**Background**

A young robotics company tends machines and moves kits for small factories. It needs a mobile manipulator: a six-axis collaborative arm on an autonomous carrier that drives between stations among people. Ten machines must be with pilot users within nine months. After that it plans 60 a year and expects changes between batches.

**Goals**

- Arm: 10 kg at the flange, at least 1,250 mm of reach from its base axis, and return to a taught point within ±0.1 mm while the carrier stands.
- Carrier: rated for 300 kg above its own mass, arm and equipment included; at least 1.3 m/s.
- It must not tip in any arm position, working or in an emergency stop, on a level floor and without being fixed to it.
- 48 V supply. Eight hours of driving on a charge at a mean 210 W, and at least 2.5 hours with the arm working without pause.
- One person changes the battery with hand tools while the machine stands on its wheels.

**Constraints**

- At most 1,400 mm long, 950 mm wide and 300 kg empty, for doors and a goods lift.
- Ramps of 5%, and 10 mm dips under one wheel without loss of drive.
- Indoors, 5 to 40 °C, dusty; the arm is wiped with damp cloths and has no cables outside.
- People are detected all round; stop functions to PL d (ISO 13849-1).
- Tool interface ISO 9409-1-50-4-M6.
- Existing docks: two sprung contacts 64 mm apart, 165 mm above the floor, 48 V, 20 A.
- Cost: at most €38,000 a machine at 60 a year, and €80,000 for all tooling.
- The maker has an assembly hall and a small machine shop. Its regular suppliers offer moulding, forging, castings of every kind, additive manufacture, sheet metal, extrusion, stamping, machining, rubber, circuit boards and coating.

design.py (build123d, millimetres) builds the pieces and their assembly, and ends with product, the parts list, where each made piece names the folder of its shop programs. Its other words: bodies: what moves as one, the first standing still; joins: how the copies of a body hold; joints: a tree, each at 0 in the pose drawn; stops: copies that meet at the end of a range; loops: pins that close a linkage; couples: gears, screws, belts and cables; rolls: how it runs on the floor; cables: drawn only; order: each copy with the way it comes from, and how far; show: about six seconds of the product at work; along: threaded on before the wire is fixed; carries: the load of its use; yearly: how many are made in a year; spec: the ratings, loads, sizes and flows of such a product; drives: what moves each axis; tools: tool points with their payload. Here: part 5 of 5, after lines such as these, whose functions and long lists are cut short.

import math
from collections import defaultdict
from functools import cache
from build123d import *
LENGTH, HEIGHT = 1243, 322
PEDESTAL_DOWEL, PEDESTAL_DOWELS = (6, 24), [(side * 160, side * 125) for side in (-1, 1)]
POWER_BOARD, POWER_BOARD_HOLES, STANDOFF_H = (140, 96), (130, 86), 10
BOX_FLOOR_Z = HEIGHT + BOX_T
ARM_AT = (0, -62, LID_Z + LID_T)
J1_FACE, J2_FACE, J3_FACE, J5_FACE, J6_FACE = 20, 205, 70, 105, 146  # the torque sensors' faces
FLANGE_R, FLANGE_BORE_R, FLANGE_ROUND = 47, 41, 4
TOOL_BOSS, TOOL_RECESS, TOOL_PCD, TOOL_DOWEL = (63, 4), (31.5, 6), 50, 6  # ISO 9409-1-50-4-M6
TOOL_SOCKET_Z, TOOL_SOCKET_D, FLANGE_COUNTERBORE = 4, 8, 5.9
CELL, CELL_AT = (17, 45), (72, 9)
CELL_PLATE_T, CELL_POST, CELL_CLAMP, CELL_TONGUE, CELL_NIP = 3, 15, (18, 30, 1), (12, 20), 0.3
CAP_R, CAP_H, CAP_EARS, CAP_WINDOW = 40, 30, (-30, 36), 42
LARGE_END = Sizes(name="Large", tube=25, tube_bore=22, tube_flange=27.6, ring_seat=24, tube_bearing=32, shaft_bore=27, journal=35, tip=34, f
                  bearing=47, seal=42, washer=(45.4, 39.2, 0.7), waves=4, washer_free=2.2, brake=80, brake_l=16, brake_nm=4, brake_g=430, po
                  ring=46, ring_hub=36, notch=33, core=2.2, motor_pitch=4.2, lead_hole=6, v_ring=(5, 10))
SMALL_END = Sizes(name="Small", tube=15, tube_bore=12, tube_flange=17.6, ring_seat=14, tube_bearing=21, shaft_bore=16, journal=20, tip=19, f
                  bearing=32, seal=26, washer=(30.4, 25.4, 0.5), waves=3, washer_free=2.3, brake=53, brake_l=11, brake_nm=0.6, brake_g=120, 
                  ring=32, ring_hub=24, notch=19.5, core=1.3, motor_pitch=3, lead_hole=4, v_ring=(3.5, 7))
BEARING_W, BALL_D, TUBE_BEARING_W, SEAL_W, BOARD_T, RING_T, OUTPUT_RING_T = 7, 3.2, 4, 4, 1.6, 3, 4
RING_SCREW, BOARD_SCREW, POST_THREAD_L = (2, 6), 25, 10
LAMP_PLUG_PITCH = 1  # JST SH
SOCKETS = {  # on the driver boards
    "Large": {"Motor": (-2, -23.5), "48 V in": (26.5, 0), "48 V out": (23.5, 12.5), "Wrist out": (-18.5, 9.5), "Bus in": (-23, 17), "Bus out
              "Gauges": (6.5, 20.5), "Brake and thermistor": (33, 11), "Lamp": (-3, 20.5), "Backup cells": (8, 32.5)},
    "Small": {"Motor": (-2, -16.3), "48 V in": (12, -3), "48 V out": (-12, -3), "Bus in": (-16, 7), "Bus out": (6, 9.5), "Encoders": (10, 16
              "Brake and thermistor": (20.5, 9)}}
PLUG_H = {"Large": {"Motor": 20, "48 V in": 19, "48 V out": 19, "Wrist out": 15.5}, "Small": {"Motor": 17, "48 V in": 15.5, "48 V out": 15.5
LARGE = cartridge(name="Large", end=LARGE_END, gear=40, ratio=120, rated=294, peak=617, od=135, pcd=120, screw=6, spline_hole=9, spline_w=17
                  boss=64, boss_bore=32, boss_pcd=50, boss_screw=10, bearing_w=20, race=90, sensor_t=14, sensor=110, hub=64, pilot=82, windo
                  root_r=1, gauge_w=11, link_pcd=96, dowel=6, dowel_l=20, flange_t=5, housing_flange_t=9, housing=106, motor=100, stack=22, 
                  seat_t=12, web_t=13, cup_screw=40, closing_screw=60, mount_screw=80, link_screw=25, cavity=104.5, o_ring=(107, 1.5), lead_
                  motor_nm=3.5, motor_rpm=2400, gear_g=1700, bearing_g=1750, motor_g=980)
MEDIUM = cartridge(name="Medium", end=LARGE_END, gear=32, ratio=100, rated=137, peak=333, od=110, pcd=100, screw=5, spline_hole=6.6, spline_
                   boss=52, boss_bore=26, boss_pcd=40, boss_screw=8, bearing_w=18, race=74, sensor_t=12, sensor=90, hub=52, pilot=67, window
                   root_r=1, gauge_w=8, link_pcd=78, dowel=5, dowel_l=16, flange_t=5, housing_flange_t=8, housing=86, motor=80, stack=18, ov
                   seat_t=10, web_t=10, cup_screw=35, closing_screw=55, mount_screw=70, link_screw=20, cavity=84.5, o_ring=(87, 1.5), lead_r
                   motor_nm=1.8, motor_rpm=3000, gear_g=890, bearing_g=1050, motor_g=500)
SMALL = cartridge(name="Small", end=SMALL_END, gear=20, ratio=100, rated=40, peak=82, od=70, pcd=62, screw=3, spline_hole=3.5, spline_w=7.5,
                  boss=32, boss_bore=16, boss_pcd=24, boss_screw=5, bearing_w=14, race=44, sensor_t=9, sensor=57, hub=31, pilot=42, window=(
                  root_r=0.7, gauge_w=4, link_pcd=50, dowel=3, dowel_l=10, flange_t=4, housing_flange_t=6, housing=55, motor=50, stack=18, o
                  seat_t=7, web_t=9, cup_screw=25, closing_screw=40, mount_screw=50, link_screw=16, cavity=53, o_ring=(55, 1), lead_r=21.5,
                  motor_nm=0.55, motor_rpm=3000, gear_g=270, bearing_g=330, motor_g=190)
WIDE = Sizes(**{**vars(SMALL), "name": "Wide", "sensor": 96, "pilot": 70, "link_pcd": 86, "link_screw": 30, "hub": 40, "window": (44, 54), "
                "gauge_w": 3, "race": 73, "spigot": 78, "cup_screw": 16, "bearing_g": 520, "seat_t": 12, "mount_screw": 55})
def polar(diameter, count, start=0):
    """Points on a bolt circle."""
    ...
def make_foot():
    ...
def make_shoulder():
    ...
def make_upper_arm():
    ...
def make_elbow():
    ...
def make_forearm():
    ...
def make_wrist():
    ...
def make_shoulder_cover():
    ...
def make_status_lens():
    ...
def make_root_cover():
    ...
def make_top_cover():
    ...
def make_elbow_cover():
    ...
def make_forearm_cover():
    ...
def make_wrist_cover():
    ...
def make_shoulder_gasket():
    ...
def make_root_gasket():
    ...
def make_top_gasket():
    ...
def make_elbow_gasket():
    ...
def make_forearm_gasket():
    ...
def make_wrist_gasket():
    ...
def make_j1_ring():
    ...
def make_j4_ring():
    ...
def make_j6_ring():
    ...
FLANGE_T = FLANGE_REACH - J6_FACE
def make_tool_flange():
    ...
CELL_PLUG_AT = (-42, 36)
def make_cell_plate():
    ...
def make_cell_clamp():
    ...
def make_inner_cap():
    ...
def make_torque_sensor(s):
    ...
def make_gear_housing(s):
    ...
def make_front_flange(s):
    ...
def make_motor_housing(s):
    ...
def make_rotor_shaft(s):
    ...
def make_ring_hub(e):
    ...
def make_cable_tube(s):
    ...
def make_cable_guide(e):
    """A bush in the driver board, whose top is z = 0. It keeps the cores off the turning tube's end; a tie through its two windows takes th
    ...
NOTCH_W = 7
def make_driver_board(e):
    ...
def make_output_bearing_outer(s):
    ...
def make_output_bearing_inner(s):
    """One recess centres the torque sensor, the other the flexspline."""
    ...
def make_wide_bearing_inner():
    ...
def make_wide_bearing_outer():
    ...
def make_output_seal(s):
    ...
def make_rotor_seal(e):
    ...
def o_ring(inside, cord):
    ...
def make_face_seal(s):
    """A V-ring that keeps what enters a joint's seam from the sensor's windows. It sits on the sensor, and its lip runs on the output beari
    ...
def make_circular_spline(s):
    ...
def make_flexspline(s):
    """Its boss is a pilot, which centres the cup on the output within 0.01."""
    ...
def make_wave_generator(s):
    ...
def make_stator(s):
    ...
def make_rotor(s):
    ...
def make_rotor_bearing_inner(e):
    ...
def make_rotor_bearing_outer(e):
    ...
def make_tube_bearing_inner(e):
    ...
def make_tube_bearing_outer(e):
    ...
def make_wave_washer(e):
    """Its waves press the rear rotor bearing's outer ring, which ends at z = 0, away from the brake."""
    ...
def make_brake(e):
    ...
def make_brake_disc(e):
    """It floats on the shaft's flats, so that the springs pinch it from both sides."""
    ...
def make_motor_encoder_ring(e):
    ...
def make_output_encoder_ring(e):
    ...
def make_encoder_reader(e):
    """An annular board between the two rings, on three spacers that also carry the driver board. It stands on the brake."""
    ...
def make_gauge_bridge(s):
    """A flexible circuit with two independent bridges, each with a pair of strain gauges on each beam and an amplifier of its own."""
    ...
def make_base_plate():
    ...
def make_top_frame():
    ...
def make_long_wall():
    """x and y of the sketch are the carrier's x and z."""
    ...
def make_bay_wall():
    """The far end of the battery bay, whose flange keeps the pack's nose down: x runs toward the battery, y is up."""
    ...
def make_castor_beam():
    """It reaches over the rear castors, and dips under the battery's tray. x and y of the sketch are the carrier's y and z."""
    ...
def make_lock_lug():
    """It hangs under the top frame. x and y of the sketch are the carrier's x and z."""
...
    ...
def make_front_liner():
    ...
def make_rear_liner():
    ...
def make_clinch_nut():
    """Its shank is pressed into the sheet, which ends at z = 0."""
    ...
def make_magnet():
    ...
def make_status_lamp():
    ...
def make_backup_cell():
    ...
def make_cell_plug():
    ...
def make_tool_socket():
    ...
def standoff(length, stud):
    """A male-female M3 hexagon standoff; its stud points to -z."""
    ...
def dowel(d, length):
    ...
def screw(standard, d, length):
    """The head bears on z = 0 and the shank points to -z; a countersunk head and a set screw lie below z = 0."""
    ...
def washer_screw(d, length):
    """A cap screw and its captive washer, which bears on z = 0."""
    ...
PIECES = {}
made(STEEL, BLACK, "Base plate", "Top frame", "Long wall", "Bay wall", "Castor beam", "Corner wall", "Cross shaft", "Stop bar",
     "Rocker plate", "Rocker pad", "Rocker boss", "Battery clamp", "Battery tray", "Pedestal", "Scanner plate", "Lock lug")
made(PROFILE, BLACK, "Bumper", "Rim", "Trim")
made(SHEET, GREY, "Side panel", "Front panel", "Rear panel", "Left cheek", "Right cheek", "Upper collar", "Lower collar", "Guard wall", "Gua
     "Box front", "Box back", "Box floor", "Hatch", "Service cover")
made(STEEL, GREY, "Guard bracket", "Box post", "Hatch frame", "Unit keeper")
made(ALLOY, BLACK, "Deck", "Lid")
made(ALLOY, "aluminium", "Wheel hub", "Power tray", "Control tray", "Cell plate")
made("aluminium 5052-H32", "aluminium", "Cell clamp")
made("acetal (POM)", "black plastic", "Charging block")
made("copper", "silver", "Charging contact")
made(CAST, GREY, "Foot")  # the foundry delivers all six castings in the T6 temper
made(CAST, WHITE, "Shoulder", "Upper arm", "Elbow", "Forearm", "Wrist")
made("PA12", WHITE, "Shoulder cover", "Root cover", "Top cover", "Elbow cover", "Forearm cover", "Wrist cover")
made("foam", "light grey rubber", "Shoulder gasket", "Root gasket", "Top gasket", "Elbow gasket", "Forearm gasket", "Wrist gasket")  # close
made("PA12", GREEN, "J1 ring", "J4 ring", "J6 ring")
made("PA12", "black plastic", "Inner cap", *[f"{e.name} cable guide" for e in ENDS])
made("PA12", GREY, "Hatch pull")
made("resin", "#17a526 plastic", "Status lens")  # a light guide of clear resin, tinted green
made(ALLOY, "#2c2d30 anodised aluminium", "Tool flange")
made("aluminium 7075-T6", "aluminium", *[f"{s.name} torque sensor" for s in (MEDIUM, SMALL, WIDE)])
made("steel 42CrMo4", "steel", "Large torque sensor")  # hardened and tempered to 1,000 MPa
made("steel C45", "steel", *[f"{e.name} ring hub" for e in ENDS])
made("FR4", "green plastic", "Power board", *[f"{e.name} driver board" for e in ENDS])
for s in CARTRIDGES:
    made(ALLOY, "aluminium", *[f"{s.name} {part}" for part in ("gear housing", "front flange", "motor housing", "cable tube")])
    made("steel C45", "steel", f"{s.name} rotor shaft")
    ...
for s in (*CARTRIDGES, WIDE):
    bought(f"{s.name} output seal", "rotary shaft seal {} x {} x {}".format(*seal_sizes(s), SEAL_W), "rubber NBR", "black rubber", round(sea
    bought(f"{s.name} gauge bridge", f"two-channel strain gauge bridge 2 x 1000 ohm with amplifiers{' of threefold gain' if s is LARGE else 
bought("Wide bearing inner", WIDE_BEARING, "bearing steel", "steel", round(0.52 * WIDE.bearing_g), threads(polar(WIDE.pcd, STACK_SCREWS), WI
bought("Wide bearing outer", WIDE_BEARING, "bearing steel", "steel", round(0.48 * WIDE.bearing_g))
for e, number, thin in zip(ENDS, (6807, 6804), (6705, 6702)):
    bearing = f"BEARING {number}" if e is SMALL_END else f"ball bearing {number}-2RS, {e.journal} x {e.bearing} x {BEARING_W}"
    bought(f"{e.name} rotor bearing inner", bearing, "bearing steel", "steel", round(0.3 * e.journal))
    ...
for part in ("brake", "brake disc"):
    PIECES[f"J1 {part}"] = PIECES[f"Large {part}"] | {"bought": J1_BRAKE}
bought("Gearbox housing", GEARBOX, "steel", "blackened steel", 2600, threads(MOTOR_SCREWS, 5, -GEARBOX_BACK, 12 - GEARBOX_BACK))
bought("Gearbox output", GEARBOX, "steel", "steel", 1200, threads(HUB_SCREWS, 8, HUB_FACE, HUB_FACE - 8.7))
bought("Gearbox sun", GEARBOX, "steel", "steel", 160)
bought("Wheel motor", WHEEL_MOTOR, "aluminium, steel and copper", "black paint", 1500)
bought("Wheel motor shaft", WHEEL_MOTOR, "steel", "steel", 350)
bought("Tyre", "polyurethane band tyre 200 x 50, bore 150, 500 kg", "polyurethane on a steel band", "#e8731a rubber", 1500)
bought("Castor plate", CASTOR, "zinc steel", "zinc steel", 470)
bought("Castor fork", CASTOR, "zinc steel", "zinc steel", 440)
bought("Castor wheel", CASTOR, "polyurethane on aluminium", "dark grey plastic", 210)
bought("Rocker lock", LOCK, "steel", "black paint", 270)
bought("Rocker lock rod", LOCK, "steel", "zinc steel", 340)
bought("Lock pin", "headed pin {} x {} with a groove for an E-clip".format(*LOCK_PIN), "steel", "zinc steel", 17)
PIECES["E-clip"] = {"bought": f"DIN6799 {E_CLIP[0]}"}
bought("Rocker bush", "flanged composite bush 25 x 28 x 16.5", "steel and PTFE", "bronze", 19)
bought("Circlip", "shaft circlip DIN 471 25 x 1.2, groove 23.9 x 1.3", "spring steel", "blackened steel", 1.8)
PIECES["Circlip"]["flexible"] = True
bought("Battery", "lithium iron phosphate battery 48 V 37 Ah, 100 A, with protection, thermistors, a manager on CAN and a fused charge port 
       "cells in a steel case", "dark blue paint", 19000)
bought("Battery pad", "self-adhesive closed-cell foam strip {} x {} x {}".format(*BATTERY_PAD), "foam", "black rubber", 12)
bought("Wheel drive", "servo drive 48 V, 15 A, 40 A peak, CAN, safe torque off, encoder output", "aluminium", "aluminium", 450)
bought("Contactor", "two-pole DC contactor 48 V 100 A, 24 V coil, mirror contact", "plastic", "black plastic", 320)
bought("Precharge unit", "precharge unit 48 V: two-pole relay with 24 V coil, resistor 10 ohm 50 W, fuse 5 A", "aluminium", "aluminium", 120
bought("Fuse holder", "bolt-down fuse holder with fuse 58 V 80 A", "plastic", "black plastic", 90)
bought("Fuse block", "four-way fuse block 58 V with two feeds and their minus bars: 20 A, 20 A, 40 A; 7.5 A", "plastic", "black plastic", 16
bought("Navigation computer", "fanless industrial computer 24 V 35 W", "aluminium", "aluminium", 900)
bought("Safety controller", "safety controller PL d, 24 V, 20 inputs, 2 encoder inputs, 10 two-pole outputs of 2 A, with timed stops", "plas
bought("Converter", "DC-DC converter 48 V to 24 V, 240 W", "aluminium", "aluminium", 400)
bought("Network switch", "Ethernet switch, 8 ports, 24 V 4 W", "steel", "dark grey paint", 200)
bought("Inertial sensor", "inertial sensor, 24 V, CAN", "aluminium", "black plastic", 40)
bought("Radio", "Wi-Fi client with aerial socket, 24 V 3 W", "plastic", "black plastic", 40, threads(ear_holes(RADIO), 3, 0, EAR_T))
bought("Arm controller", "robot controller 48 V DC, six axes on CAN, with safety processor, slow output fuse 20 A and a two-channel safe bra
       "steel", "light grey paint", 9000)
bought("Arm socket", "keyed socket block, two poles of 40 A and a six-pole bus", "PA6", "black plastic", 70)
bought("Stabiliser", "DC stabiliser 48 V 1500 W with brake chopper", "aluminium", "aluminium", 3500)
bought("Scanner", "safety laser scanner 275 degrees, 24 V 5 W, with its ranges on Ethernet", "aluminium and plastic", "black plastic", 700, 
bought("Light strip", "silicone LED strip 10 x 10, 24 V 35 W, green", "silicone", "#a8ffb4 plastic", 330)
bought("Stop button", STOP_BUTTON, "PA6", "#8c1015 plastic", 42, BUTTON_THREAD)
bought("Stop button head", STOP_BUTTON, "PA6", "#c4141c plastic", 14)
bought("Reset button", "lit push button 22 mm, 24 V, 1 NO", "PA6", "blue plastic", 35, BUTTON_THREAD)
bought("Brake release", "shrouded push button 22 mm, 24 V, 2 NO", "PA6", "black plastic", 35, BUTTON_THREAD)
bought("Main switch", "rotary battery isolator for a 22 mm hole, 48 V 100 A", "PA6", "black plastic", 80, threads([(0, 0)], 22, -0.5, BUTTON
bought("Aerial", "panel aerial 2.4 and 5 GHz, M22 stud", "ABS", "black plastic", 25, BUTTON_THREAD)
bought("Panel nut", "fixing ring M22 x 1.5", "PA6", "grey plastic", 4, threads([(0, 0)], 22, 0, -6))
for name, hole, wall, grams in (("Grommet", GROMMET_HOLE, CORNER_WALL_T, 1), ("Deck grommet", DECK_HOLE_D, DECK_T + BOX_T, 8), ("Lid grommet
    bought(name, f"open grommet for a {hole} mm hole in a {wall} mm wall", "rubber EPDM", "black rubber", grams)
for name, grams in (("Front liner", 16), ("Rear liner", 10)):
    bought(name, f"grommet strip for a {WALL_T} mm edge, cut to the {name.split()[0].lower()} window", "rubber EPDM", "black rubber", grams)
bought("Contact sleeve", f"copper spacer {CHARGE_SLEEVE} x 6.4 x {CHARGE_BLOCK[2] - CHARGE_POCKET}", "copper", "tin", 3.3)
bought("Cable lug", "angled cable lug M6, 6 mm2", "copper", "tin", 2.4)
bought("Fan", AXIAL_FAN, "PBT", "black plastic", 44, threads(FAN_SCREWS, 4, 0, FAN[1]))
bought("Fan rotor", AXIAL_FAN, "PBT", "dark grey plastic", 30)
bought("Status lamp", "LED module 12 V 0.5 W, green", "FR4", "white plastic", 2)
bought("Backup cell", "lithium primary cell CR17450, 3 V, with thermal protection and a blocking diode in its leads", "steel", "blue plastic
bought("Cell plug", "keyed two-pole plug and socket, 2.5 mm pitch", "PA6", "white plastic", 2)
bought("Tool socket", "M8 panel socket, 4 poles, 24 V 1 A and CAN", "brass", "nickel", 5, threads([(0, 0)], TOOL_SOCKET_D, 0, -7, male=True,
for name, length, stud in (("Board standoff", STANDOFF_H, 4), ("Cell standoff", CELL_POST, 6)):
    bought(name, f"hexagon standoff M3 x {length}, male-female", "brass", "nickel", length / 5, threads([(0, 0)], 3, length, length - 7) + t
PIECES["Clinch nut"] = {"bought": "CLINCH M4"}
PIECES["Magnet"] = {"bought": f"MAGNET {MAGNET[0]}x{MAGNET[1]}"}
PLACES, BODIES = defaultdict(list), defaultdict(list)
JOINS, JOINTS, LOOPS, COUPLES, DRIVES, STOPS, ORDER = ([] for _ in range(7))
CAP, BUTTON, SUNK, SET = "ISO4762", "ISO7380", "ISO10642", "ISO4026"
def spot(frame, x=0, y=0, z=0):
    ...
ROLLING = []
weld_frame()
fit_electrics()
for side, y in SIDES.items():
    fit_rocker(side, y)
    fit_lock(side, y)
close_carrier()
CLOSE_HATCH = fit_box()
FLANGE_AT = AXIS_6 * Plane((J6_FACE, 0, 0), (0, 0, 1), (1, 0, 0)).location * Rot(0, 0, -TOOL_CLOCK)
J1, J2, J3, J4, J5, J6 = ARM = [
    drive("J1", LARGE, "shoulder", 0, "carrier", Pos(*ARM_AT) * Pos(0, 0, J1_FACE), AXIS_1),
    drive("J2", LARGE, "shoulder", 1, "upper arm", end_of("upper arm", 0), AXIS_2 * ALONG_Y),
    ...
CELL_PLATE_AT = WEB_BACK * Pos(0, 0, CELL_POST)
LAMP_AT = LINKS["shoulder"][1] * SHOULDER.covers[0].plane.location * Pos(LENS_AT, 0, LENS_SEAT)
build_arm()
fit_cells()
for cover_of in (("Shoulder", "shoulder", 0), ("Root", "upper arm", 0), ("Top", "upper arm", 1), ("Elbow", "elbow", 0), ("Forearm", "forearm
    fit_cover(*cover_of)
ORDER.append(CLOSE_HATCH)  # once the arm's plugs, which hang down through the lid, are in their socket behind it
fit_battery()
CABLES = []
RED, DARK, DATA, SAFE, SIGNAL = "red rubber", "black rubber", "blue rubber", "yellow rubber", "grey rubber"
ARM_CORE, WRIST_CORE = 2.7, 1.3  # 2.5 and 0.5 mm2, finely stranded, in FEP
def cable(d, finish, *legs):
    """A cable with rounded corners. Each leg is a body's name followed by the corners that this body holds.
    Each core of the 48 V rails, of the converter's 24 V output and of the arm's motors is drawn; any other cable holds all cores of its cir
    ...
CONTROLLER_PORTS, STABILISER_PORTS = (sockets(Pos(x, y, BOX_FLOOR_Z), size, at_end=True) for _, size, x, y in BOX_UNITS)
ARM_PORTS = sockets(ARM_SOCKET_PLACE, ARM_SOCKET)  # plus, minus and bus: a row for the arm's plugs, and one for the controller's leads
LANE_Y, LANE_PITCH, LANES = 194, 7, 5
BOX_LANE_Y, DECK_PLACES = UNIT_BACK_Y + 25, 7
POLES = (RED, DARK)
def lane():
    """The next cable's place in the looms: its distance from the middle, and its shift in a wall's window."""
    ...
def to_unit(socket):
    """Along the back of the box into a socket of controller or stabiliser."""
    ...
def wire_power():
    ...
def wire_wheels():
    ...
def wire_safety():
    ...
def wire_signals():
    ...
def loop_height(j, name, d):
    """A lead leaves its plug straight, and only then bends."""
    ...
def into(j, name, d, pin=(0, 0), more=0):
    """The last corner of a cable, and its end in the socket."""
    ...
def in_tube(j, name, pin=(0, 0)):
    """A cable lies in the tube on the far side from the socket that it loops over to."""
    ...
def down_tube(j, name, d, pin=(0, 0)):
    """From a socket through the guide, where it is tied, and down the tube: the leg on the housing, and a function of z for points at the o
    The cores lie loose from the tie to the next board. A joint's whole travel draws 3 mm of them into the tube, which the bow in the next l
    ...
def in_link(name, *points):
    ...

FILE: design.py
def wire_joint(j):
    """The leads of motor, brake and thermistor, encoders and strain gauges."""
    s, e = j.size, j.size.end
    for k, (dx, y) in enumerate(polar(1.2 * e.core, 3, 60)):
        x, height = s.lead_r + dx, PLUG_H[e.name]["Motor"] + 2
        cable(e.core, "orange rubber", (j.housed, spot(j.at, x, y, s.z_stack + s.stack + s.overhang), spot(j.at, x, y, s.z_end + height),
                                        *into(j, "Motor", e.core, ((1 - k) * e.motor_pitch, 0))))
    for name, side, z, by in (("Brake and thermistor", -1, s.z_brake + e.brake_l / 2, []),
                              ("Encoders", 1, s.z_reader + BOARD_T / 2, polar(e.brake - 12, 1, 35))):  # up the notch, then round the plugs
        x, y, top = e.brake / 2 - 1.2, side * (NOTCH_W - 1.4) / 2, s.z_end + loop_height(j, name, 1.4)
        cable(1.4, SIGNAL, (j.housed, spot(j.at, x, y, z), spot(j.at, x, y, top), *[spot(j.at, *p, top) for p in by], *into(j, name, 1.4)))
    housing, low = down_tube(j, "Gauges", 1.2)
    beam = -(j.sensor.window[0] / 2 + 1)
    cable(1.2, SIGNAL, housing, (j.output, low(8), low(-4.5), spot(j.out_at, 0, beam + 5, -4.5), spot(j.out_at, 0, beam, 0.6)))


def wire_to_elbow(number, inlet, outlet, d, finish, pin, aside):
    """One core, or the bus: from the controller to the arm's socket, and from there by way of J1's and J2's boards to J3's."""
    plug, lead, level = spot(ARM_PORTS[number]), spot(ARM_PORTS[3 + number]), BOX_FLOOR_Z + 60 + LANE_PITCH * number
    cable(d, finish, ("carrier", lead, (*lead[:2], level), (lead[0], BOX_LANE_Y + lane()[0] - LANE_Y, level), *to_unit(CONTROLLER_PORTS[2 + number])))
    housing, low = down_tube(J1, inlet, d, pin)
    cable(d, finish, housing, ("carrier", low(8), low(level - ARM_AT[2] - J1_FACE), (*plug[:2], level + 30), plug))
    cable(d, finish, ("shoulder", *into(J1, outlet, d, pin)[::-1], *into(J2, inlet, d, pin, 20)))
    housing, low = down_tube(J2, outlet, d, pin)
    window = spot(CELL_PLATE_AT * Rot(0, 0, CAP_WINDOW), CAP_R + 12, aside, 14)
    cable(d, finish, housing, ("upper arm", low(8), low(-LARGE.web_t - CELL_POST - 14), window, spot(CELL_PLATE_AT, 42 - aside, 110, 14),
                               *in_link("upper arm", (-226, 260, aside), (-250, 600, aside)), *into(J3, inlet, d, pin, 6)))


def wire_to_wrist(first, inlet, outlet, d, finish, pin, aside):
    """The same from J3's board to those of J4, J5 and J6."""
    housing, low = down_tube(J3, first, d, pin)
    cable(d, finish, housing, ("elbow", low(8), low(-20), *in_link("elbow", (36, -30, aside)), *into(J4, inlet, d, pin, 14)))
    housing, low = down_tube(J4, outlet, d, pin)
    cable(d, finish, housing, ("forearm", low(8), low(-40), *in_link("forearm", (250, 15, aside), (130, -15, aside), (45, -36, 3 * aside)), *into(J5, inlet, d, pin)))
    housing, low = down_tube(J5, outlet, d, pin)
    cable(d, finish, housing, ("wrist", low(8), low(-14), *into(J6, inlet, d, pin, 12)))


def wire_arm():
    for number, (finish, side) in enumerate(zip(POLES, (1, -1))):
        wire_to_elbow(number, "48 V in", "48 V out", ARM_CORE, finish, (2.5 * side, 0), -4 + 1.5 * side)
        for row in (-1, 1):
            wire_to_wrist("Wrist out", "48 V in", "48 V out", WRIST_CORE, finish, (1.25 * side, 1.25 * row), -3 + 1.4 * side + 0.7 * row)
    wire_to_elbow(2, "Bus in", "Bus out", 3.5, DATA, (0, 0), 4)
    wire_to_wrist("Bus out", "Bus in", "Bus out", 2.5, DATA, (0, 0), 4)
    housing, _ = down_tube(J6, "Bus out", 2.5)
    start = spot(FLANGE_AT, in_tube(J6, "Bus out").X, -in_tube(J6, "Bus out").Y, -30)
    cable(2.5, DATA, housing, ("flange", start, *(spot(FLANGE_AT, x, 0, z) for x, z in ((3, -12), (3, TOOL_SOCKET_Z), (8 - FLANGE_R, TOOL_SOCKET_Z)))))
    top, (x, y), plug = CELL_PLATE_AT * Pos(0, 0, CELL_PLATE_T), CELL_PLUG_AT, Vector(SOCKETS["Large"]["Lamp"])
    for side, finish in ((-1, RED), (1, DARK)):
        pin = [spot(J2.at, plug.X + side * apart / 2, plug.Y, J2.size.z_end + height) for apart, height in ((12, 45), (LAMP_PLUG_PITCH, 3))]
        cable(0.8, finish, ("shoulder", spot(LAMP_AT, 6 * side, 0, -3), spot(LAMP_AT, 6 * side, 0, -30), *pin))
    for side in (-1, 1):  # the two cells are in parallel
        across, level, plus, minus = side * CELL_AT[1], CELL[0] / 2, CELL_AT[0] + CELL[1] / 2, CELL_AT[0] - CELL[1] / 2
        for finish, corners in ((RED, [(across, plus, level), (across, plus + 9, level), (x - 2.5, plus + 9, 4), (x - 2.5, y + 9, 4)]),
                                (DARK, [(across, minus, level), (across, minus - 5, level), (x + 17, minus - 5, 4), (x + 5, y + 5, 4)])):
            cable(1.2, finish, ("upper arm", *(spot(top, *p) for p in corners)))
    cable(2, SIGNAL, ("upper arm", spot(top, x, y, 8), spot(top, x, y, 20), spot(top, x, 120, 14), *in_link("upper arm", (-236, 260, 0), (-256, 600, 0)), *into(J3, "Backup cells", 2, more=20)))


for wire in (wire_power, wire_wheels, wire_safety, wire_signals, wire_arm):
    wire()
for joint in ARM:
    wire_joint(joint)

if __name__ == "__main__":
    assembly = Compound(children=[
        *[at * make_base_plate() for at in PLACES["Base plate"]],  # Base plate
        *[at * make_long_wall() for at in PLACES["Long wall"]],  # Long wall
        *[at * make_bay_wall() for at in PLACES["Bay wall"]],  # Bay wall
        *[at * make_corner_wall() for at in PLACES["Corner wall"]],  # Corner wall
        *[at * make_castor_beam() for at in PLACES["Castor beam"]],  # Castor beam
        *[at * make_cross_shaft() for at in PLACES["Cross shaft"]],  # Cross shaft
        *[at * make_stop_bar() for at in PLACES["Stop bar"]],  # Stop bar
        *[at * make_battery_clamp() for at in PLACES["Battery clamp"]],  # Battery clamp
        *[at * make_top_frame() for at in PLACES["Top frame"]],  # Top frame
        *[at * make_lock_lug() for at in PLACES["Lock lug"]],  # Lock lug
        *[at * make_front_liner() for at in PLACES["Front liner"]],  # Front liner
        *[at * make_rear_liner() for at in PLACES["Rear liner"]],  # Rear liner
        *[at * make_power_tray() for at in PLACES["Power tray"]],  # Power tray
        *[at * make_wheel_drive() for at in PLACES["Wheel drive"]],  # Wheel drive
        *[at * screw(CAP, 4, 8) for at in PLACES["Cap screw M4x8"]],  # Cap screw M4x8
        *[at * make_contactor() for at in PLACES["Contactor"]],  # Contactor
        *[at * make_precharge_unit() for at in PLACES["Precharge unit"]],  # Precharge unit
        *[at * make_fuse_holder() for at in PLACES["Fuse holder"]],  # Fuse holder
        *[at * make_fuse_block() for at in PLACES["Fuse block"]],  # Fuse block
        *[at * standoff(STANDOFF_H, 4) for at in PLACES["Board standoff"]],  # Board standoff
        *[at * make_power_board() for at in PLACES["Power board"]],  # Power board
        *[at * screw(CAP, 3, 6) for at in PLACES["Cap screw M3x6"]],  # Cap screw M3x6
        *[at * screw(CAP, 4, 10) for at in PLACES["Cap screw M4x10"]],  # Cap screw M4x10
        *[at * make_control_tray() for at in PLACES["Control tray"]],  # Control tray
        *[at * make_navigation_computer() for at in PLACES["Navigation computer"]],  # Navigation computer
        *[at * make_safety_controller() for at in PLACES["Safety controller"]],  # Safety controller
        *[at * make_converter() for at in PLACES["Converter"]],  # Converter
        *[at * make_network_switch() for at in PLACES["Network switch"]],  # Network switch
        *[at * make_inertial_sensor() for at in PLACES["Inertial sensor"]],  # Inertial sensor
        *[at * make_rocker_plate() for at in PLACES["Rocker plate"]],  # Rocker plate
        *[at * make_rocker_pad() for at in PLACES["Rocker pad"]],  # Rocker pad
        *[at * make_rocker_boss() for at in PLACES["Rocker boss"]],  # Rocker boss
        *[at * make_rocker_bush() for at in PLACES["Rocker bush"]],  # Rocker bush
        *[at * make_gearbox_housing() for at in PLACES["Gearbox housing"]],  # Gearbox housing
        *[at * make_gearbox_output() for at in PLACES["Gearbox output"]],  # Gearbox output
        *[at * make_gearbox_sun() for at in PLACES["Gearbox sun"]],  # Gearbox sun
        *[at * make_wheel_motor() for at in PLACES["Wheel motor"]],  # Wheel motor
        *[at * make_wheel_motor_shaft() for at in PLACES["Wheel motor shaft"]],  # Wheel motor shaft
        *[at * make_wheel_hub() for at in PLACES["Wheel hub"]],  # Wheel hub
        *[at * make_tyre() for at in PLACES["Tyre"]],  # Tyre
        *[at * screw(CAP, 5, 16) for at in PLACES["Cap screw M5x16"]],  # Cap screw M5x16
        *[at * make_circlip() for at in PLACES["Circlip"]],  # Circlip
        *[at * screw(CAP, 6, 20) for at in PLACES["Cap screw M6x20"]],  # Cap screw M6x20
        *[at * screw(CAP, 8, 20) for at in PLACES["Cap screw M8x20"]],  # Cap screw M8x20
        *[at * make_rocker_lock() for at in PLACES["Rocker lock"]],  # Rocker lock
        *[at * make_rocker_lock_rod() for at in PLACES["Rocker lock rod"]],  # Rocker lock rod
        *[at * make_lock_pin() for at in PLACES["Lock pin"]],  # Lock pin
        *[at * make_e_clip() for at in PLACES["E-clip"]],  # E-clip
        *[at * make_bumper() for at in PLACES["Bumper"]],  # Bumper
        *[at * make_rim() for at in PLACES["Rim"]],  # Rim
        *[at * make_light_strip() for at in PLACES["Light strip"]],  # Light strip
        *[at * make_trim() for at in PLACES["Trim"]],  # Trim
        *[at * screw(BUTTON, 4, 10) for at in PLACES["Button screw M4x10"]],  # Button screw M4x10
        *[at * screw(SUNK, 4, 10) for at in PLACES["Countersunk screw M4x10"]],  # Countersunk screw M4x10
        *[at * make_rear_panel() for at in PLACES["Rear panel"]],  # Rear panel
        *[at * make_left_cheek() for at in PLACES["Left cheek"]],  # Left cheek
        *[at * make_right_cheek() for at in PLACES["Right cheek"]],  # Right cheek
        *[at * make_side_panel() for at in PLACES["Side panel"]],  # Side panel
        *[at * make_front_panel() for at in PLACES["Front panel"]],  # Front panel
        *[at * make_stop_button() for at in PLACES["Stop button"]],  # Stop button
        *[at * make_stop_button_head() for at in PLACES["Stop button head"]],  # Stop button head
        *[at * make_panel_nut() for at in PLACES["Panel nut"]],  # Panel nut
        *[at * make_radio() for at in PLACES["Radio"]],  # Radio
        *[at * screw(BUTTON, 3, 6) for at in PLACES["Button screw M3x6"]],  # Button screw M3x6
        *[at * make_main_switch() for at in PLACES["Main switch"]],  # Main switch
        *[at * make_brake_release() for at in PLACES["Brake release"]],  # Brake release
        *[at * make_reset_button() for at in PLACES["Reset button"]],  # Reset button
        *[at * make_aerial() for at in PLACES["Aerial"]],  # Aerial
        *[at * make_charging_block() for at in PLACES["Charging block"]],  # Charging block
        *[at * make_contact_sleeve() for at in PLACES["Contact sleeve"]],  # Contact sleeve
        *[at * make_charging_contact() for at in PLACES["Charging contact"]],  # Charging contact
        *[at * make_cable_lug() for at in PLACES["Cable lug"]],  # Cable lug
        *[at * screw(CAP, 6, 16) for at in PLACES["Cap screw M6x16"]],  # Cap screw M6x16
        *[at * make_grommet() for at in PLACES["Grommet"]],  # Grommet
        *[at * make_lower_collar() for at in PLACES["Lower collar"]],  # Lower collar
        *[at * make_scanner_plate() for at in PLACES["Scanner plate"]],  # Scanner plate
        *[at * make_guard_wall() for at in PLACES["Guard wall"]],  # Guard wall
        *[at * make_guard_bracket() for at in PLACES["Guard bracket"]],  # Guard bracket
        *[at * make_scanner() for at in PLACES["Scanner"]],  # Scanner
        *[at * screw(SET, 5, 8) for at in PLACES["Set screw M5x8"]],  # Set screw M5x8
        *[at * screw(BUTTON, 5, 16) for at in PLACES["Button screw M5x16"]],  # Button screw M5x16
        *[at * screw(CAP, 5, 10) for at in PLACES["Cap screw M5x10"]],  # Cap screw M5x10
        *[at * make_guard_plate() for at in PLACES["Guard plate"]],  # Guard plate
        *[at * make_upper_collar() for at in PLACES["Upper collar"]],  # Upper collar
        *[at * screw(BUTTON, 4, 8) for at in PLACES["Button screw M4x8"]],  # Button screw M4x8
        *[at * make_castor_plate() for at in PLACES["Castor plate"]],  # Castor plate
        *[at * make_castor_fork() for at in PLACES["Castor fork"]],  # Castor fork
        *[at * make_castor_wheel() for at in PLACES["Castor wheel"]],  # Castor wheel
        *[at * screw(CAP, 8, 16) for at in PLACES["Cap screw M8x16"]],  # Cap screw M8x16
        *[at * make_deck() for at in PLACES["Deck"]],  # Deck
        *[at * dowel(*PEDESTAL_DOWEL) for at in PLACES["Dowel 6x24"]],  # Dowel 6x24
        *[at * screw(SUNK, 6, 16) for at in PLACES["Countersunk screw M6x16"]],  # Countersunk screw M6x16
        *[at * make_box_floor() for at in PLACES["Box floor"]],  # Box floor
        *[at * make_box_front() for at in PLACES["Box front"]],  # Box front
        *[at * make_box_back() for at in PLACES["Box back"]],  # Box back
        *[at * make_box_post() for at in PLACES["Box post"]],  # Box post
        *[at * make_unit_keeper() for at in PLACES["Unit keeper"]],  # Unit keeper
        *[at * make_clinch_nut() for at in PLACES["Clinch nut"]],  # Clinch nut
        *[at * make_arm_socket() for at in PLACES["Arm socket"]],  # Arm socket
        *[at * make_service_cover() for at in PLACES["Service cover"]],  # Service cover
        *[at * make_hatch_frame() for at in PLACES["Hatch frame"]],  # Hatch frame
        *[at * make_magnet() for at in PLACES["Magnet"]],  # Magnet
        *[at * make_hatch() for at in PLACES["Hatch"]],  # Hatch
        *[at * make_hatch_pull() for at in PLACES["Hatch pull"]],  # Hatch pull
        *[at * make_fan() for at in PLACES["Fan"]],  # Fan
        *[at * make_fan_rotor() for at in PLACES["Fan rotor"]],  # Fan rotor
        *[at * screw(BUTTON, 4, 12) for at in PLACES["Button screw M4x12"]],  # Button screw M4x12
        *[at * make_deck_grommet() for at in PLACES["Deck grommet"]],  # Deck grommet
        *[at * make_lid_grommet() for at in PLACES["Lid grommet"]],  # Lid grommet
        *[at * make_pedestal() for at in PLACES["Pedestal"]],  # Pedestal
        *[at * screw(CAP, 6, 30) for at in PLACES["Cap screw M6x30"]],  # Cap screw M6x30
        *[at * make_arm_controller() for at in PLACES["Arm controller"]],  # Arm controller
        *[at * screw(CAP, 4, 12) for at in PLACES["Cap screw M4x12"]],  # Cap screw M4x12
        *[at * make_stabiliser() for at in PLACES["Stabiliser"]],  # Stabiliser
        *[at * make_lid() for at in PLACES["Lid"]],  # Lid
        *[at * dowel(8, 30) for at in PLACES["Dowel 8x30"]],  # Dowel 8x30
        *[at * screw(SUNK, 10, 30) for at in PLACES["Countersunk screw M10x30"]],  # Countersunk screw M10x30
        *[at * make_shoulder() for at in PLACES["Shoulder"]],  # Shoulder
        *[at * make_j1_ring() for at in PLACES["J1 ring"]],  # J1 ring
        *[at * make_output_bearing_outer(LARGE) for at in PLACES["Large output bearing outer"]],  # Large output bearing outer
        *[at * make_gear_housing(LARGE) for at in PLACES["Large gear housing"]],  # Large gear housing
        *[at * o_ring(*LARGE.o_ring) for at in PLACES["Large O-ring"]],  # Large O-ring
        *[at * make_circular_spline(LARGE) for at in PLACES["Large circular spline"]],  # Large circular spline

        *[at * make_front_flange(LARGE) for at in PLACES["Large front flange"]],  # Large front flange
        *[at * make_motor_housing(LARGE) for at in PLACES["Large motor housing"]],  # Large motor housing
        *[at * make_stator(LARGE) for at in PLACES["Large stator"]],  # Large stator
        *[at * make_rotor_shaft(LARGE) for at in PLACES["Large rotor shaft"]],  # Large rotor shaft
        *[at * make_rotor(LARGE) for at in PLACES["Large rotor"]],  # Large rotor
        *[at * make_wave_generator(LARGE) for at in PLACES["Large wave generator"]],  # Large wave generator
        *[at * make_output_bearing_inner(LARGE) for at in PLACES["Large output bearing inner"]],  # Large output bearing inner
        *[at * make_flexspline(LARGE) for at in PLACES["Large flexspline"]],  # Large flexspline
        *[at * make_cable_tube(LARGE) for at in PLACES["Large cable tube"]],  # Large cable tube
        *[at * make_gauge_bridge(LARGE) for at in PLACES["Large gauge bridge"]],  # Large gauge bridge
        *[at * make_torque_sensor(LARGE) for at in PLACES["Large torque sensor"]],  # Large torque sensor
        *[at * dowel(6, 20) for at in PLACES["Dowel 6x20"]],  # Dowel 6x20
        *[at * make_output_seal(LARGE) for at in PLACES["Large output seal"]],  # Large output seal
        *[at * make_rotor_bearing_inner(LARGE_END) for at in PLACES["Large rotor bearing inner"]],  # Large rotor bearing inner
        *[at * make_rotor_bearing_outer(LARGE_END) for at in PLACES["Large rotor bearing outer"]],  # Large rotor bearing outer
        *[at * make_rotor_seal(LARGE_END) for at in PLACES["Large rotor seal"]],  # Large rotor seal
        *[at * make_brake(LARGE_END) for at in PLACES["Large brake"]],  # Large brake
        *[at * make_brake_disc(LARGE_END) for at in PLACES["Large brake disc"]],  # Large brake disc
        *[at * make_brake(LARGE_END) for at in PLACES["J1 brake"]],  # J1 brake
        *[at * make_brake_disc(LARGE_END) for at in PLACES["J1 brake disc"]],  # J1 brake disc
        *[at * make_motor_encoder_ring(LARGE_END) for at in PLACES["Large motor encoder ring"]],  # Large motor encoder ring
        *[at * make_output_encoder_ring(LARGE_END) for at in PLACES["Large output encoder ring"]],  # Large output encoder ring
        *[at * make_encoder_reader(LARGE_END) for at in PLACES["Large encoder reader"]],  # Large encoder reader
        *[at * make_driver_board(LARGE_END) for at in PLACES["Large driver board"]],  # Large driver board
        *[at * screw(SET, *RING_SCREW) for at in PLACES["Set screw M2x6"]],  # Set screw M2x6
        *[at * make_cable_guide(LARGE_END) for at in PLACES["Large cable guide"]],  # Large cable guide
        *[at * make_ring_hub(LARGE_END) for at in PLACES["Large ring hub"]],  # Large ring hub
        *[at * make_tube_bearing_outer(LARGE_END) for at in PLACES["Large tube bearing outer"]],  # Large tube bearing outer
        *[at * make_tube_bearing_inner(LARGE_END) for at in PLACES["Large tube bearing inner"]],  # Large tube bearing inner
        *[at * make_wave_washer(LARGE_END) for at in PLACES["Large wave washer"]],  # Large wave washer
        *[at * make_face_seal(LARGE) for at in PLACES["Large face seal"]],  # Large face seal
        *[at * screw(CAP, 3, 20) for at in PLACES["Cap screw M3x20"]],  # Cap screw M3x20
        *[at * screw(CAP, 10, 40) for at in PLACES["Cap screw M10x40"]],  # Cap screw M10x40
        *[at * screw(CAP, 6, 60) for at in PLACES["Cap screw M6x60"]],  # Cap screw M6x60
        *[at * washer_screw(6, 80) for at in PLACES["Washer screw M6x80"]],  # Washer screw M6x80
        *[at * make_foot() for at in PLACES["Foot"]],  # Foot
        *[at * washer_screw(6, 25) for at in PLACES["Washer screw M6x25"]],  # Washer screw M6x25
        *[at * screw(CAP, 8, 40) for at in PLACES["Cap screw M8x40"]],  # Cap screw M8x40
        *[at * make_upper_arm() for at in PLACES["Upper arm"]],  # Upper arm
        *[at * make_output_bearing_outer(MEDIUM) for at in PLACES["Medium output bearing outer"]],  # Medium output bearing outer
        *[at * make_gear_housing(MEDIUM) for at in PLACES["Medium gear housing"]],  # Medium gear housing
        *[at * o_ring(*MEDIUM.o_ring) for at in PLACES["Medium O-ring"]],  # Medium O-ring
        *[at * make_circular_spline(MEDIUM) for at in PLACES["Medium circular spline"]],  # Medium circular spline
        *[at * make_front_flange(MEDIUM) for at in PLACES["Medium front flange"]],  # Medium front flange
        *[at * make_motor_housing(MEDIUM) for at in PLACES["Medium motor housing"]],  # Medium motor housing
        *[at * make_stator(MEDIUM) for at in PLACES["Medium stator"]],  # Medium stator
        *[at * make_rotor_shaft(MEDIUM) for at in PLACES["Medium rotor shaft"]],  # Medium rotor shaft
        *[at * make_rotor(MEDIUM) for at in PLACES["Medium rotor"]],  # Medium rotor
        *[at * make_wave_generator(MEDIUM) for at in PLACES["Medium wave generator"]],  # Medium wave generator
        *[at * make_output_bearing_inner(MEDIUM) for at in PLACES["Medium output bearing inner"]],  # Medium output bearing inner
        *[at * make_flexspline(MEDIUM) for at in PLACES["Medium flexspline"]],  # Medium flexspline
        *[at * make_cable_tube(MEDIUM) for at in PLACES["Medium cable tube"]],  # Medium cable tube
        *[at * make_gauge_bridge(MEDIUM) for at in PLACES["Medium gauge bridge"]],  # Medium gauge bridge
        *[at * make_torque_sensor(MEDIUM) for at in PLACES["Medium torque sensor"]],  # Medium torque sensor
        *[at * dowel(5, 16) for at in PLACES["Dowel 5x16"]],  # Dowel 5x16
        *[at * make_output_seal(MEDIUM) for at in PLACES["Medium output seal"]],  # Medium output seal
        *[at * make_face_seal(MEDIUM) for at in PLACES["Medium face seal"]],  # Medium face seal
        *[at * screw(CAP, 8, 35) for at in PLACES["Cap screw M8x35"]],  # Cap screw M8x35
        *[at * screw(CAP, 5, 55) for at in PLACES["Cap screw M5x55"]],  # Cap screw M5x55
        *[at * washer_screw(5, 70) for at in PLACES["Washer screw M5x70"]],  # Washer screw M5x70
        *[at * make_elbow() for at in PLACES["Elbow"]],  # Elbow
        *[at * washer_screw(5, 20) for at in PLACES["Washer screw M5x20"]],  # Washer screw M5x20
        *[at * make_forearm() for at in PLACES["Forearm"]],  # Forearm
        *[at * make_output_bearing_outer(SMALL) for at in PLACES["Small output bearing outer"]],  # Small output bearing outer
        *[at * make_gear_housing(SMALL) for at in PLACES["Small gear housing"]],  # Small gear housing
        *[at * o_ring(*SMALL.o_ring) for at in PLACES["Small O-ring"]],  # Small O-ring
        *[at * make_circular_spline(SMALL) for at in PLACES["Small circular spline"]],  # Small circular spline
        *[at * make_front_flange(SMALL) for at in PLACES["Small front flange"]],  # Small front flange
        *[at * make_motor_housing(SMALL) for at in PLACES["Small motor housing"]],  # Small motor housing
        *[at * make_stator(SMALL) for at in PLACES["Small stator"]],  # Small stator
        *[at * make_rotor_shaft(SMALL) for at in PLACES["Small rotor shaft"]],  # Small rotor shaft
        *[at * make_rotor(SMALL) for at in PLACES["Small rotor"]],  # Small rotor
        *[at * make_wave_generator(SMALL) for at in PLACES["Small wave generator"]],  # Small wave generator
        *[at * make_output_bearing_inner(SMALL) for at in PLACES["Small output bearing inner"]],  # Small output bearing inner
        *[at * make_flexspline(SMALL) for at in PLACES["Small flexspline"]],  # Small flexspline
        *[at * make_cable_tube(SMALL) for at in PLACES["Small cable tube"]],  # Small cable tube
        *[at * make_gauge_bridge(SMALL) for at in PLACES["Small gauge bridge"]],  # Small gauge bridge
        *[at * make_torque_sensor(WIDE) for at in PLACES["Wide torque sensor"]],  # Wide torque sensor
        *[at * make_gauge_bridge(WIDE) for at in PLACES["Wide gauge bridge"]],  # Wide gauge bridge
        *[at * make_output_seal(WIDE) for at in PLACES["Wide output seal"]],  # Wide output seal
        *[at * make_wide_bearing_inner() for at in PLACES["Wide bearing inner"]],  # Wide bearing inner
        *[at * make_wide_bearing_outer() for at in PLACES["Wide bearing outer"]],  # Wide bearing outer
        *[at * dowel(3, 10) for at in PLACES["Dowel 3x10"]],  # Dowel 3x10
        *[at * make_output_seal(SMALL) for at in PLACES["Small output seal"]],  # Small output seal
        *[at * make_rotor_bearing_inner(SMALL_END) for at in PLACES["Small rotor bearing inner"]],  # Small rotor bearing inner
        *[at * make_rotor_bearing_outer(SMALL_END) for at in PLACES["Small rotor bearing outer"]],  # Small rotor bearing outer
        *[at * make_rotor_seal(SMALL_END) for at in PLACES["Small rotor seal"]],  # Small rotor seal
        *[at * make_brake(SMALL_END) for at in PLACES["Small brake"]],  # Small brake
        *[at * make_brake_disc(SMALL_END) for at in PLACES["Small brake disc"]],  # Small brake disc
        *[at * make_motor_encoder_ring(SMALL_END) for at in PLACES["Small motor encoder ring"]],  # Small motor encoder ring
        *[at * make_output_encoder_ring(SMALL_END) for at in PLACES["Small output encoder ring"]],  # Small output encoder ring
        *[at * make_encoder_reader(SMALL_END) for at in PLACES["Small encoder reader"]],  # Small encoder reader
        *[at * make_driver_board(SMALL_END) for at in PLACES["Small driver board"]],  # Small driver board
        *[at * make_cable_guide(SMALL_END) for at in PLACES["Small cable guide"]],  # Small cable guide
        *[at * make_ring_hub(SMALL_END) for at in PLACES["Small ring hub"]],  # Small ring hub
        *[at * make_tube_bearing_outer(SMALL_END) for at in PLACES["Small tube bearing outer"]],  # Small tube bearing outer
        *[at * make_tube_bearing_inner(SMALL_END) for at in PLACES["Small tube bearing inner"]],  # Small tube bearing inner
        *[at * make_wave_washer(SMALL_END) for at in PLACES["Small wave washer"]],  # Small wave washer
        *[at * screw(CAP, 2.5, 16) for at in PLACES["Cap screw M2.5x16"]],  # Cap screw M2.5x16
        *[at * screw(CAP, 5, 25) for at in PLACES["Cap screw M5x25"]],  # Cap screw M5x25
        *[at * screw(CAP, 3, 40) for at in PLACES["Cap screw M3x40"]],  # Cap screw M3x40
        *[at * screw(CAP, 2.5, 25) for at in PLACES["Cap screw M2.5x25"]],  # Cap screw M2.5x25
        *[at * screw(CAP, 3, 25) for at in PLACES["Cap screw M3x25"]],  # Cap screw M3x25
        *[at * screw(CAP, 4, 30) for at in PLACES["Cap screw M4x30"]],  # Cap screw M4x30
        *[at * make_j4_ring() for at in PLACES["J4 ring"]],  # J4 ring
        *[at * washer_screw(3, 50) for at in PLACES["Washer screw M3x50"]],  # Washer screw M3x50
        *[at * washer_screw(3, 55) for at in PLACES["Washer screw M3x55"]],  # Washer screw M3x55
        *[at * make_torque_sensor(SMALL) for at in PLACES["Small torque sensor"]],  # Small torque sensor
        *[at * make_face_seal(SMALL) for at in PLACES["Small face seal"]],  # Small face seal
        *[at * make_wrist() for at in PLACES["Wrist"]],  # Wrist
        *[at * screw(CAP, 3, 16) for at in PLACES["Cap screw M3x16"]],  # Cap screw M3x16
        *[at * washer_screw(3, 16) for at in PLACES["Washer screw M3x16"]],  # Washer screw M3x16
        *[at * make_j6_ring() for at in PLACES["J6 ring"]],  # J6 ring
        *[at * make_tool_flange() for at in PLACES["Tool flange"]],  # Tool flange
        *[at * make_tool_socket() for at in PLACES["Tool socket"]],  # Tool socket
        *[at * screw(CAP, 3, 10) for at in PLACES["Cap screw M3x10"]],  # Cap screw M3x10
        *[at * make_cell_plate() for at in PLACES["Cell plate"]],  # Cell plate
        *[at * make_cell_plug() for at in PLACES["Cell plug"]],  # Cell plug
        *[at * make_backup_cell() for at in PLACES["Backup cell"]],  # Backup cell
        *[at * make_cell_clamp() for at in PLACES["Cell clamp"]],  # Cell clamp
        *[at * standoff(CELL_POST, 6) for at in PLACES["Cell standoff"]],  # Cell standoff
        *[at * screw(BUTTON, 3, 8) for at in PLACES["Button screw M3x8"]],  # Button screw M3x8
        *[at * make_inner_cap() for at in PLACES["Inner cap"]],  # Inner cap
        *[at * make_shoulder_cover() for at in PLACES["Shoulder cover"]],  # Shoulder cover
        *[at * make_status_lens() for at in PLACES["Status lens"]],  # Status lens
        *[at * make_status_lamp() for at in PLACES["Status lamp"]],  # Status lamp
        *[at * make_shoulder_gasket() for at in PLACES["Shoulder gasket"]],  # Shoulder gasket
        *[at * make_root_cover() for at in PLACES["Root cover"]],  # Root cover
        *[at * make_root_gasket() for at in PLACES["Root gasket"]],  # Root gasket
        *[at * make_top_cover() for at in PLACES["Top cover"]],  # Top cover
        *[at * make_top_gasket() for at in PLACES["Top gasket"]],  # Top gasket
        *[at * make_elbow_cover() for at in PLACES["Elbow cover"]],  # Elbow cover
        *[at * make_elbow_gasket() for at in PLACES["Elbow gasket"]],  # Elbow gasket
        *[at * make_forearm_cover() for at in PLACES["Forearm cover"]],  # Forearm cover
        *[at * make_forearm_gasket() for at in PLACES["Forearm gasket"]],  # Forearm gasket
        *[at * screw(BUTTON, 3, 10) for at in PLACES["Button screw M3x10"]],  # Button screw M3x10
        *[at * make_wrist_cover() for at in PLACES["Wrist cover"]],  # Wrist cover
        *[at * make_wrist_gasket() for at in PLACES["Wrist gasket"]],  # Wrist gasket
        *[at * make_battery_pad() for at in PLACES["Battery pad"]],  # Battery pad
        *[at * make_battery() for at in PLACES["Battery"]],  # Battery
        *[at * make_battery_tray() for at in PLACES["Battery tray"]],  # Battery tray
        *[at * screw(CAP, 6, 10) for at in PLACES["Cap screw M6x10"]],  # Cap screw M6x10
    ])

product = {
    "name": "Mobile manipulator: six-axis cobot on an autonomous carrier",
    "yearly": 60,
    "pieces": PIECES,
    "bodies": dict(BODIES),
    "joins": JOINS,
    "joints": JOINTS,
    "loops": LOOPS,
    "stops": STOPS,
    "couples": COUPLES,
    "drives": DRIVES,
    "rolls": {"along": [-1, 0, 0], "wheels": ROLLING},
    "tools": [{"on": "Tool flange-1", "at": spot(FLANGE_AT, z=FLANGE_T), "payload_kg": 10}],
    "carries": [{"on": ["Tool flange-1"], "newtons": 100}, {"on": ["Lid-1"], "newtons": 1950}],  # the payload, and what arm and box leave of the carrier's 300 kg
    # Supply rails
    #   48 V, 80 A, 16 mm2: battery > fuse 80 A > main switch > first contactor's input > the fuse block's second feed; the minus goes straight to the other pole.
    #     The charging contacts go in 6 mm2 to the battery's own fused charge socket (20 A), which is dead until a charger feeds it.
    #     The battery's manager reports charge, current and temperature on CAN; at 5% the computer stops the motor rail, and the rest is kept for the brake releases.
    #   48 V motor rail, 70 A, 16 mm2: both contactors in series > fuse block > each wheel drive (15 A, fused 20 A, 2.5 mm2), and stabiliser (fused 40 A, 6 mm2) > arm controller.
    #     To start, the first contactor closes, the precharge unit bridges the second through 10 ohm for half a second (5 A at most), and then the second closes.
    #   48 V in the arm: controller (slow fuse 20 A) > arm socket > J1's, J2's and J3's boards in 2.5 mm2 (8 A mean, 30 A for seconds) >
    #     the 15 A fuse on J3's board > J4's, J5's and J6's boards in 2 x 0.5 mm2 a pole (3 A mean, 15 A for seconds).
    #   24 V, 10 A: fuse block (7.5 A, 1.5 mm2) > converter > power board, with a fuse and a cable each for computer, safety controller, network switch, radio,
    #     inertial sensor, both scanners, the logic of both wheel drives and of the arm controller, both fans and the light strip.
    #   48 V, 1 A, safe: made from 24 V in the arm controller > its two-channel safety output > a core of the bus cable > each brake, and the enable of each gate driver.
    #     No diode or track joins it to the motor rail. The brakes are lifted one after the other, and then held at half their current.
    #   24 V, 1 A: arm controller > a core of the bus cable > the tool socket, and by a diode each driver board's logic, which so stays alive with the motor rail dead.
    #   12 V and 3.3 V: two step-down converters on each driver board. 3 V: the backup cells, into J3's board and along the bus cable to all encoders.
    # Motors, brakes and sensors
    #   Wheel motors (10 A, 30 A peak): orange cable to their wheel drive; their encoders: green cable to the same drive; their brakes (24 V, 0.4 A): yellow cable to the safety controller.
    #   Rocker locks (24 V, 0.33 A): yellow cable to the safety controller, which frees them only together with the wheel brakes, while the arm is folded over the lid.
    #     The arm may move only while they are locked.
    #   J1 and J2 (17 A, 36 A for a second) and J3 (12 A, 28 A): three orange cores of 1.5 mm2 to the bridge of their large driver board;
    #     J4 to J6 (3.6 A, 7 A): three of 0.5 mm2 to their small one.
    #   Each arm brake (48 V, 0.17 A) with the motor's thermistor, each encoder reader and each gauge bridge: a grey lead to that board.
    #     The controller's safety processor compares each joint's two torque channels with each other and with the motor's current, and its two encoders.
    #     On the carrier it holds J2 to 400 degrees/s2 (the far wheels would lift at 600), and J1 to 150 N m, which the braked wheels hold on a floor of friction 0.6.
    #   The status lamp hangs on J2's board. The blue bus cable (CAN, the safe 48 V, the 24 V, the 3 V and their return) runs from the controller to the tool socket.
    #   Fans and light strip are switched by the power board. Ethernet joins computer, both scanners, safety controller, radio and arm controller;
    #     CAN joins computer, battery, wheel drives, power board and inertial sensor. A coaxial lead joins radio and aerial.
    # Stopping (yellow cables)
    #   The four stop buttons, both scanners, the reset button and the wheel drives' encoder outputs go to the safety controller. The stop is of category 1:
    #   wheels and arm ramp down within the limits above, and at standstill, or after 0.8 s at most, it drops both contactors and the precharge unit, takes the wheel drives' torque off,
    #   cuts both poles of both wheel brakes and rocker locks, and has the arm controller cut the safe core. That closes all six brakes and takes the gate drivers' supply,
    #   whatever a moving joint feeds into the motor rail and whatever its processor does. Each board reads back the safe core and the motor rail.
    #   While the brake release in the right cheek is held, the safety controller opens the wheel brakes, and the carrier can be pushed.
    #   While the one in the box's back is held, the arm controller feeds the safe core and opens the brakes of J1 to J3, one at a time and in short pulses, and the arm can be pushed off a person
    #   with the motor rail dead; each bridge shorts its motor meanwhile, so that a loaded joint only creeps. The wrist's brakes slip at 60 N m.
    "cables": CABLES,
    "order": ORDER,
    "show": [
        {"light": True, "seconds": 0.2},
        {"move": {"roll": 500}, "seconds": 1.2},
        {"move": {"J1": 66.5, "J2": 53, "J3": -55, "J4": 20, "J5": 45, "J6": -90}, "seconds": 1.3},
        {"move": {"J2": 63, "J3": -50, "J4": 0, "J5": 36.5, "J6": -120}, "seconds": 0.6},
        {"move": {"J1": -23.5, "J2": 15, "J3": -10, "J4": -30, "J5": 44, "J6": 120}, "seconds": 1.4},
        {"move": {"J2": 18, "J3": 15, "J4": 0, "J5": 16.5}, "seconds": 0.6},
        {"move": {"J1": 0, "J2": 0, "J3": 0, "J5": 0, "J6": 0}, "seconds": 0.9},
        {"move": {"roll": 0}, "seconds": 1}],
    # Watts and hours are the carrier's alone; a working arm takes about 300 W more, and the charge then lasts 3 hours.
    "spec": {"grams": 237000, "size": [LENGTH, None, None], "volts": 48, "watts": 210, "run_hours": 8,
             "mates": [["Tool flange-1", f"PCD {TOOL_PCD}"]]},
}
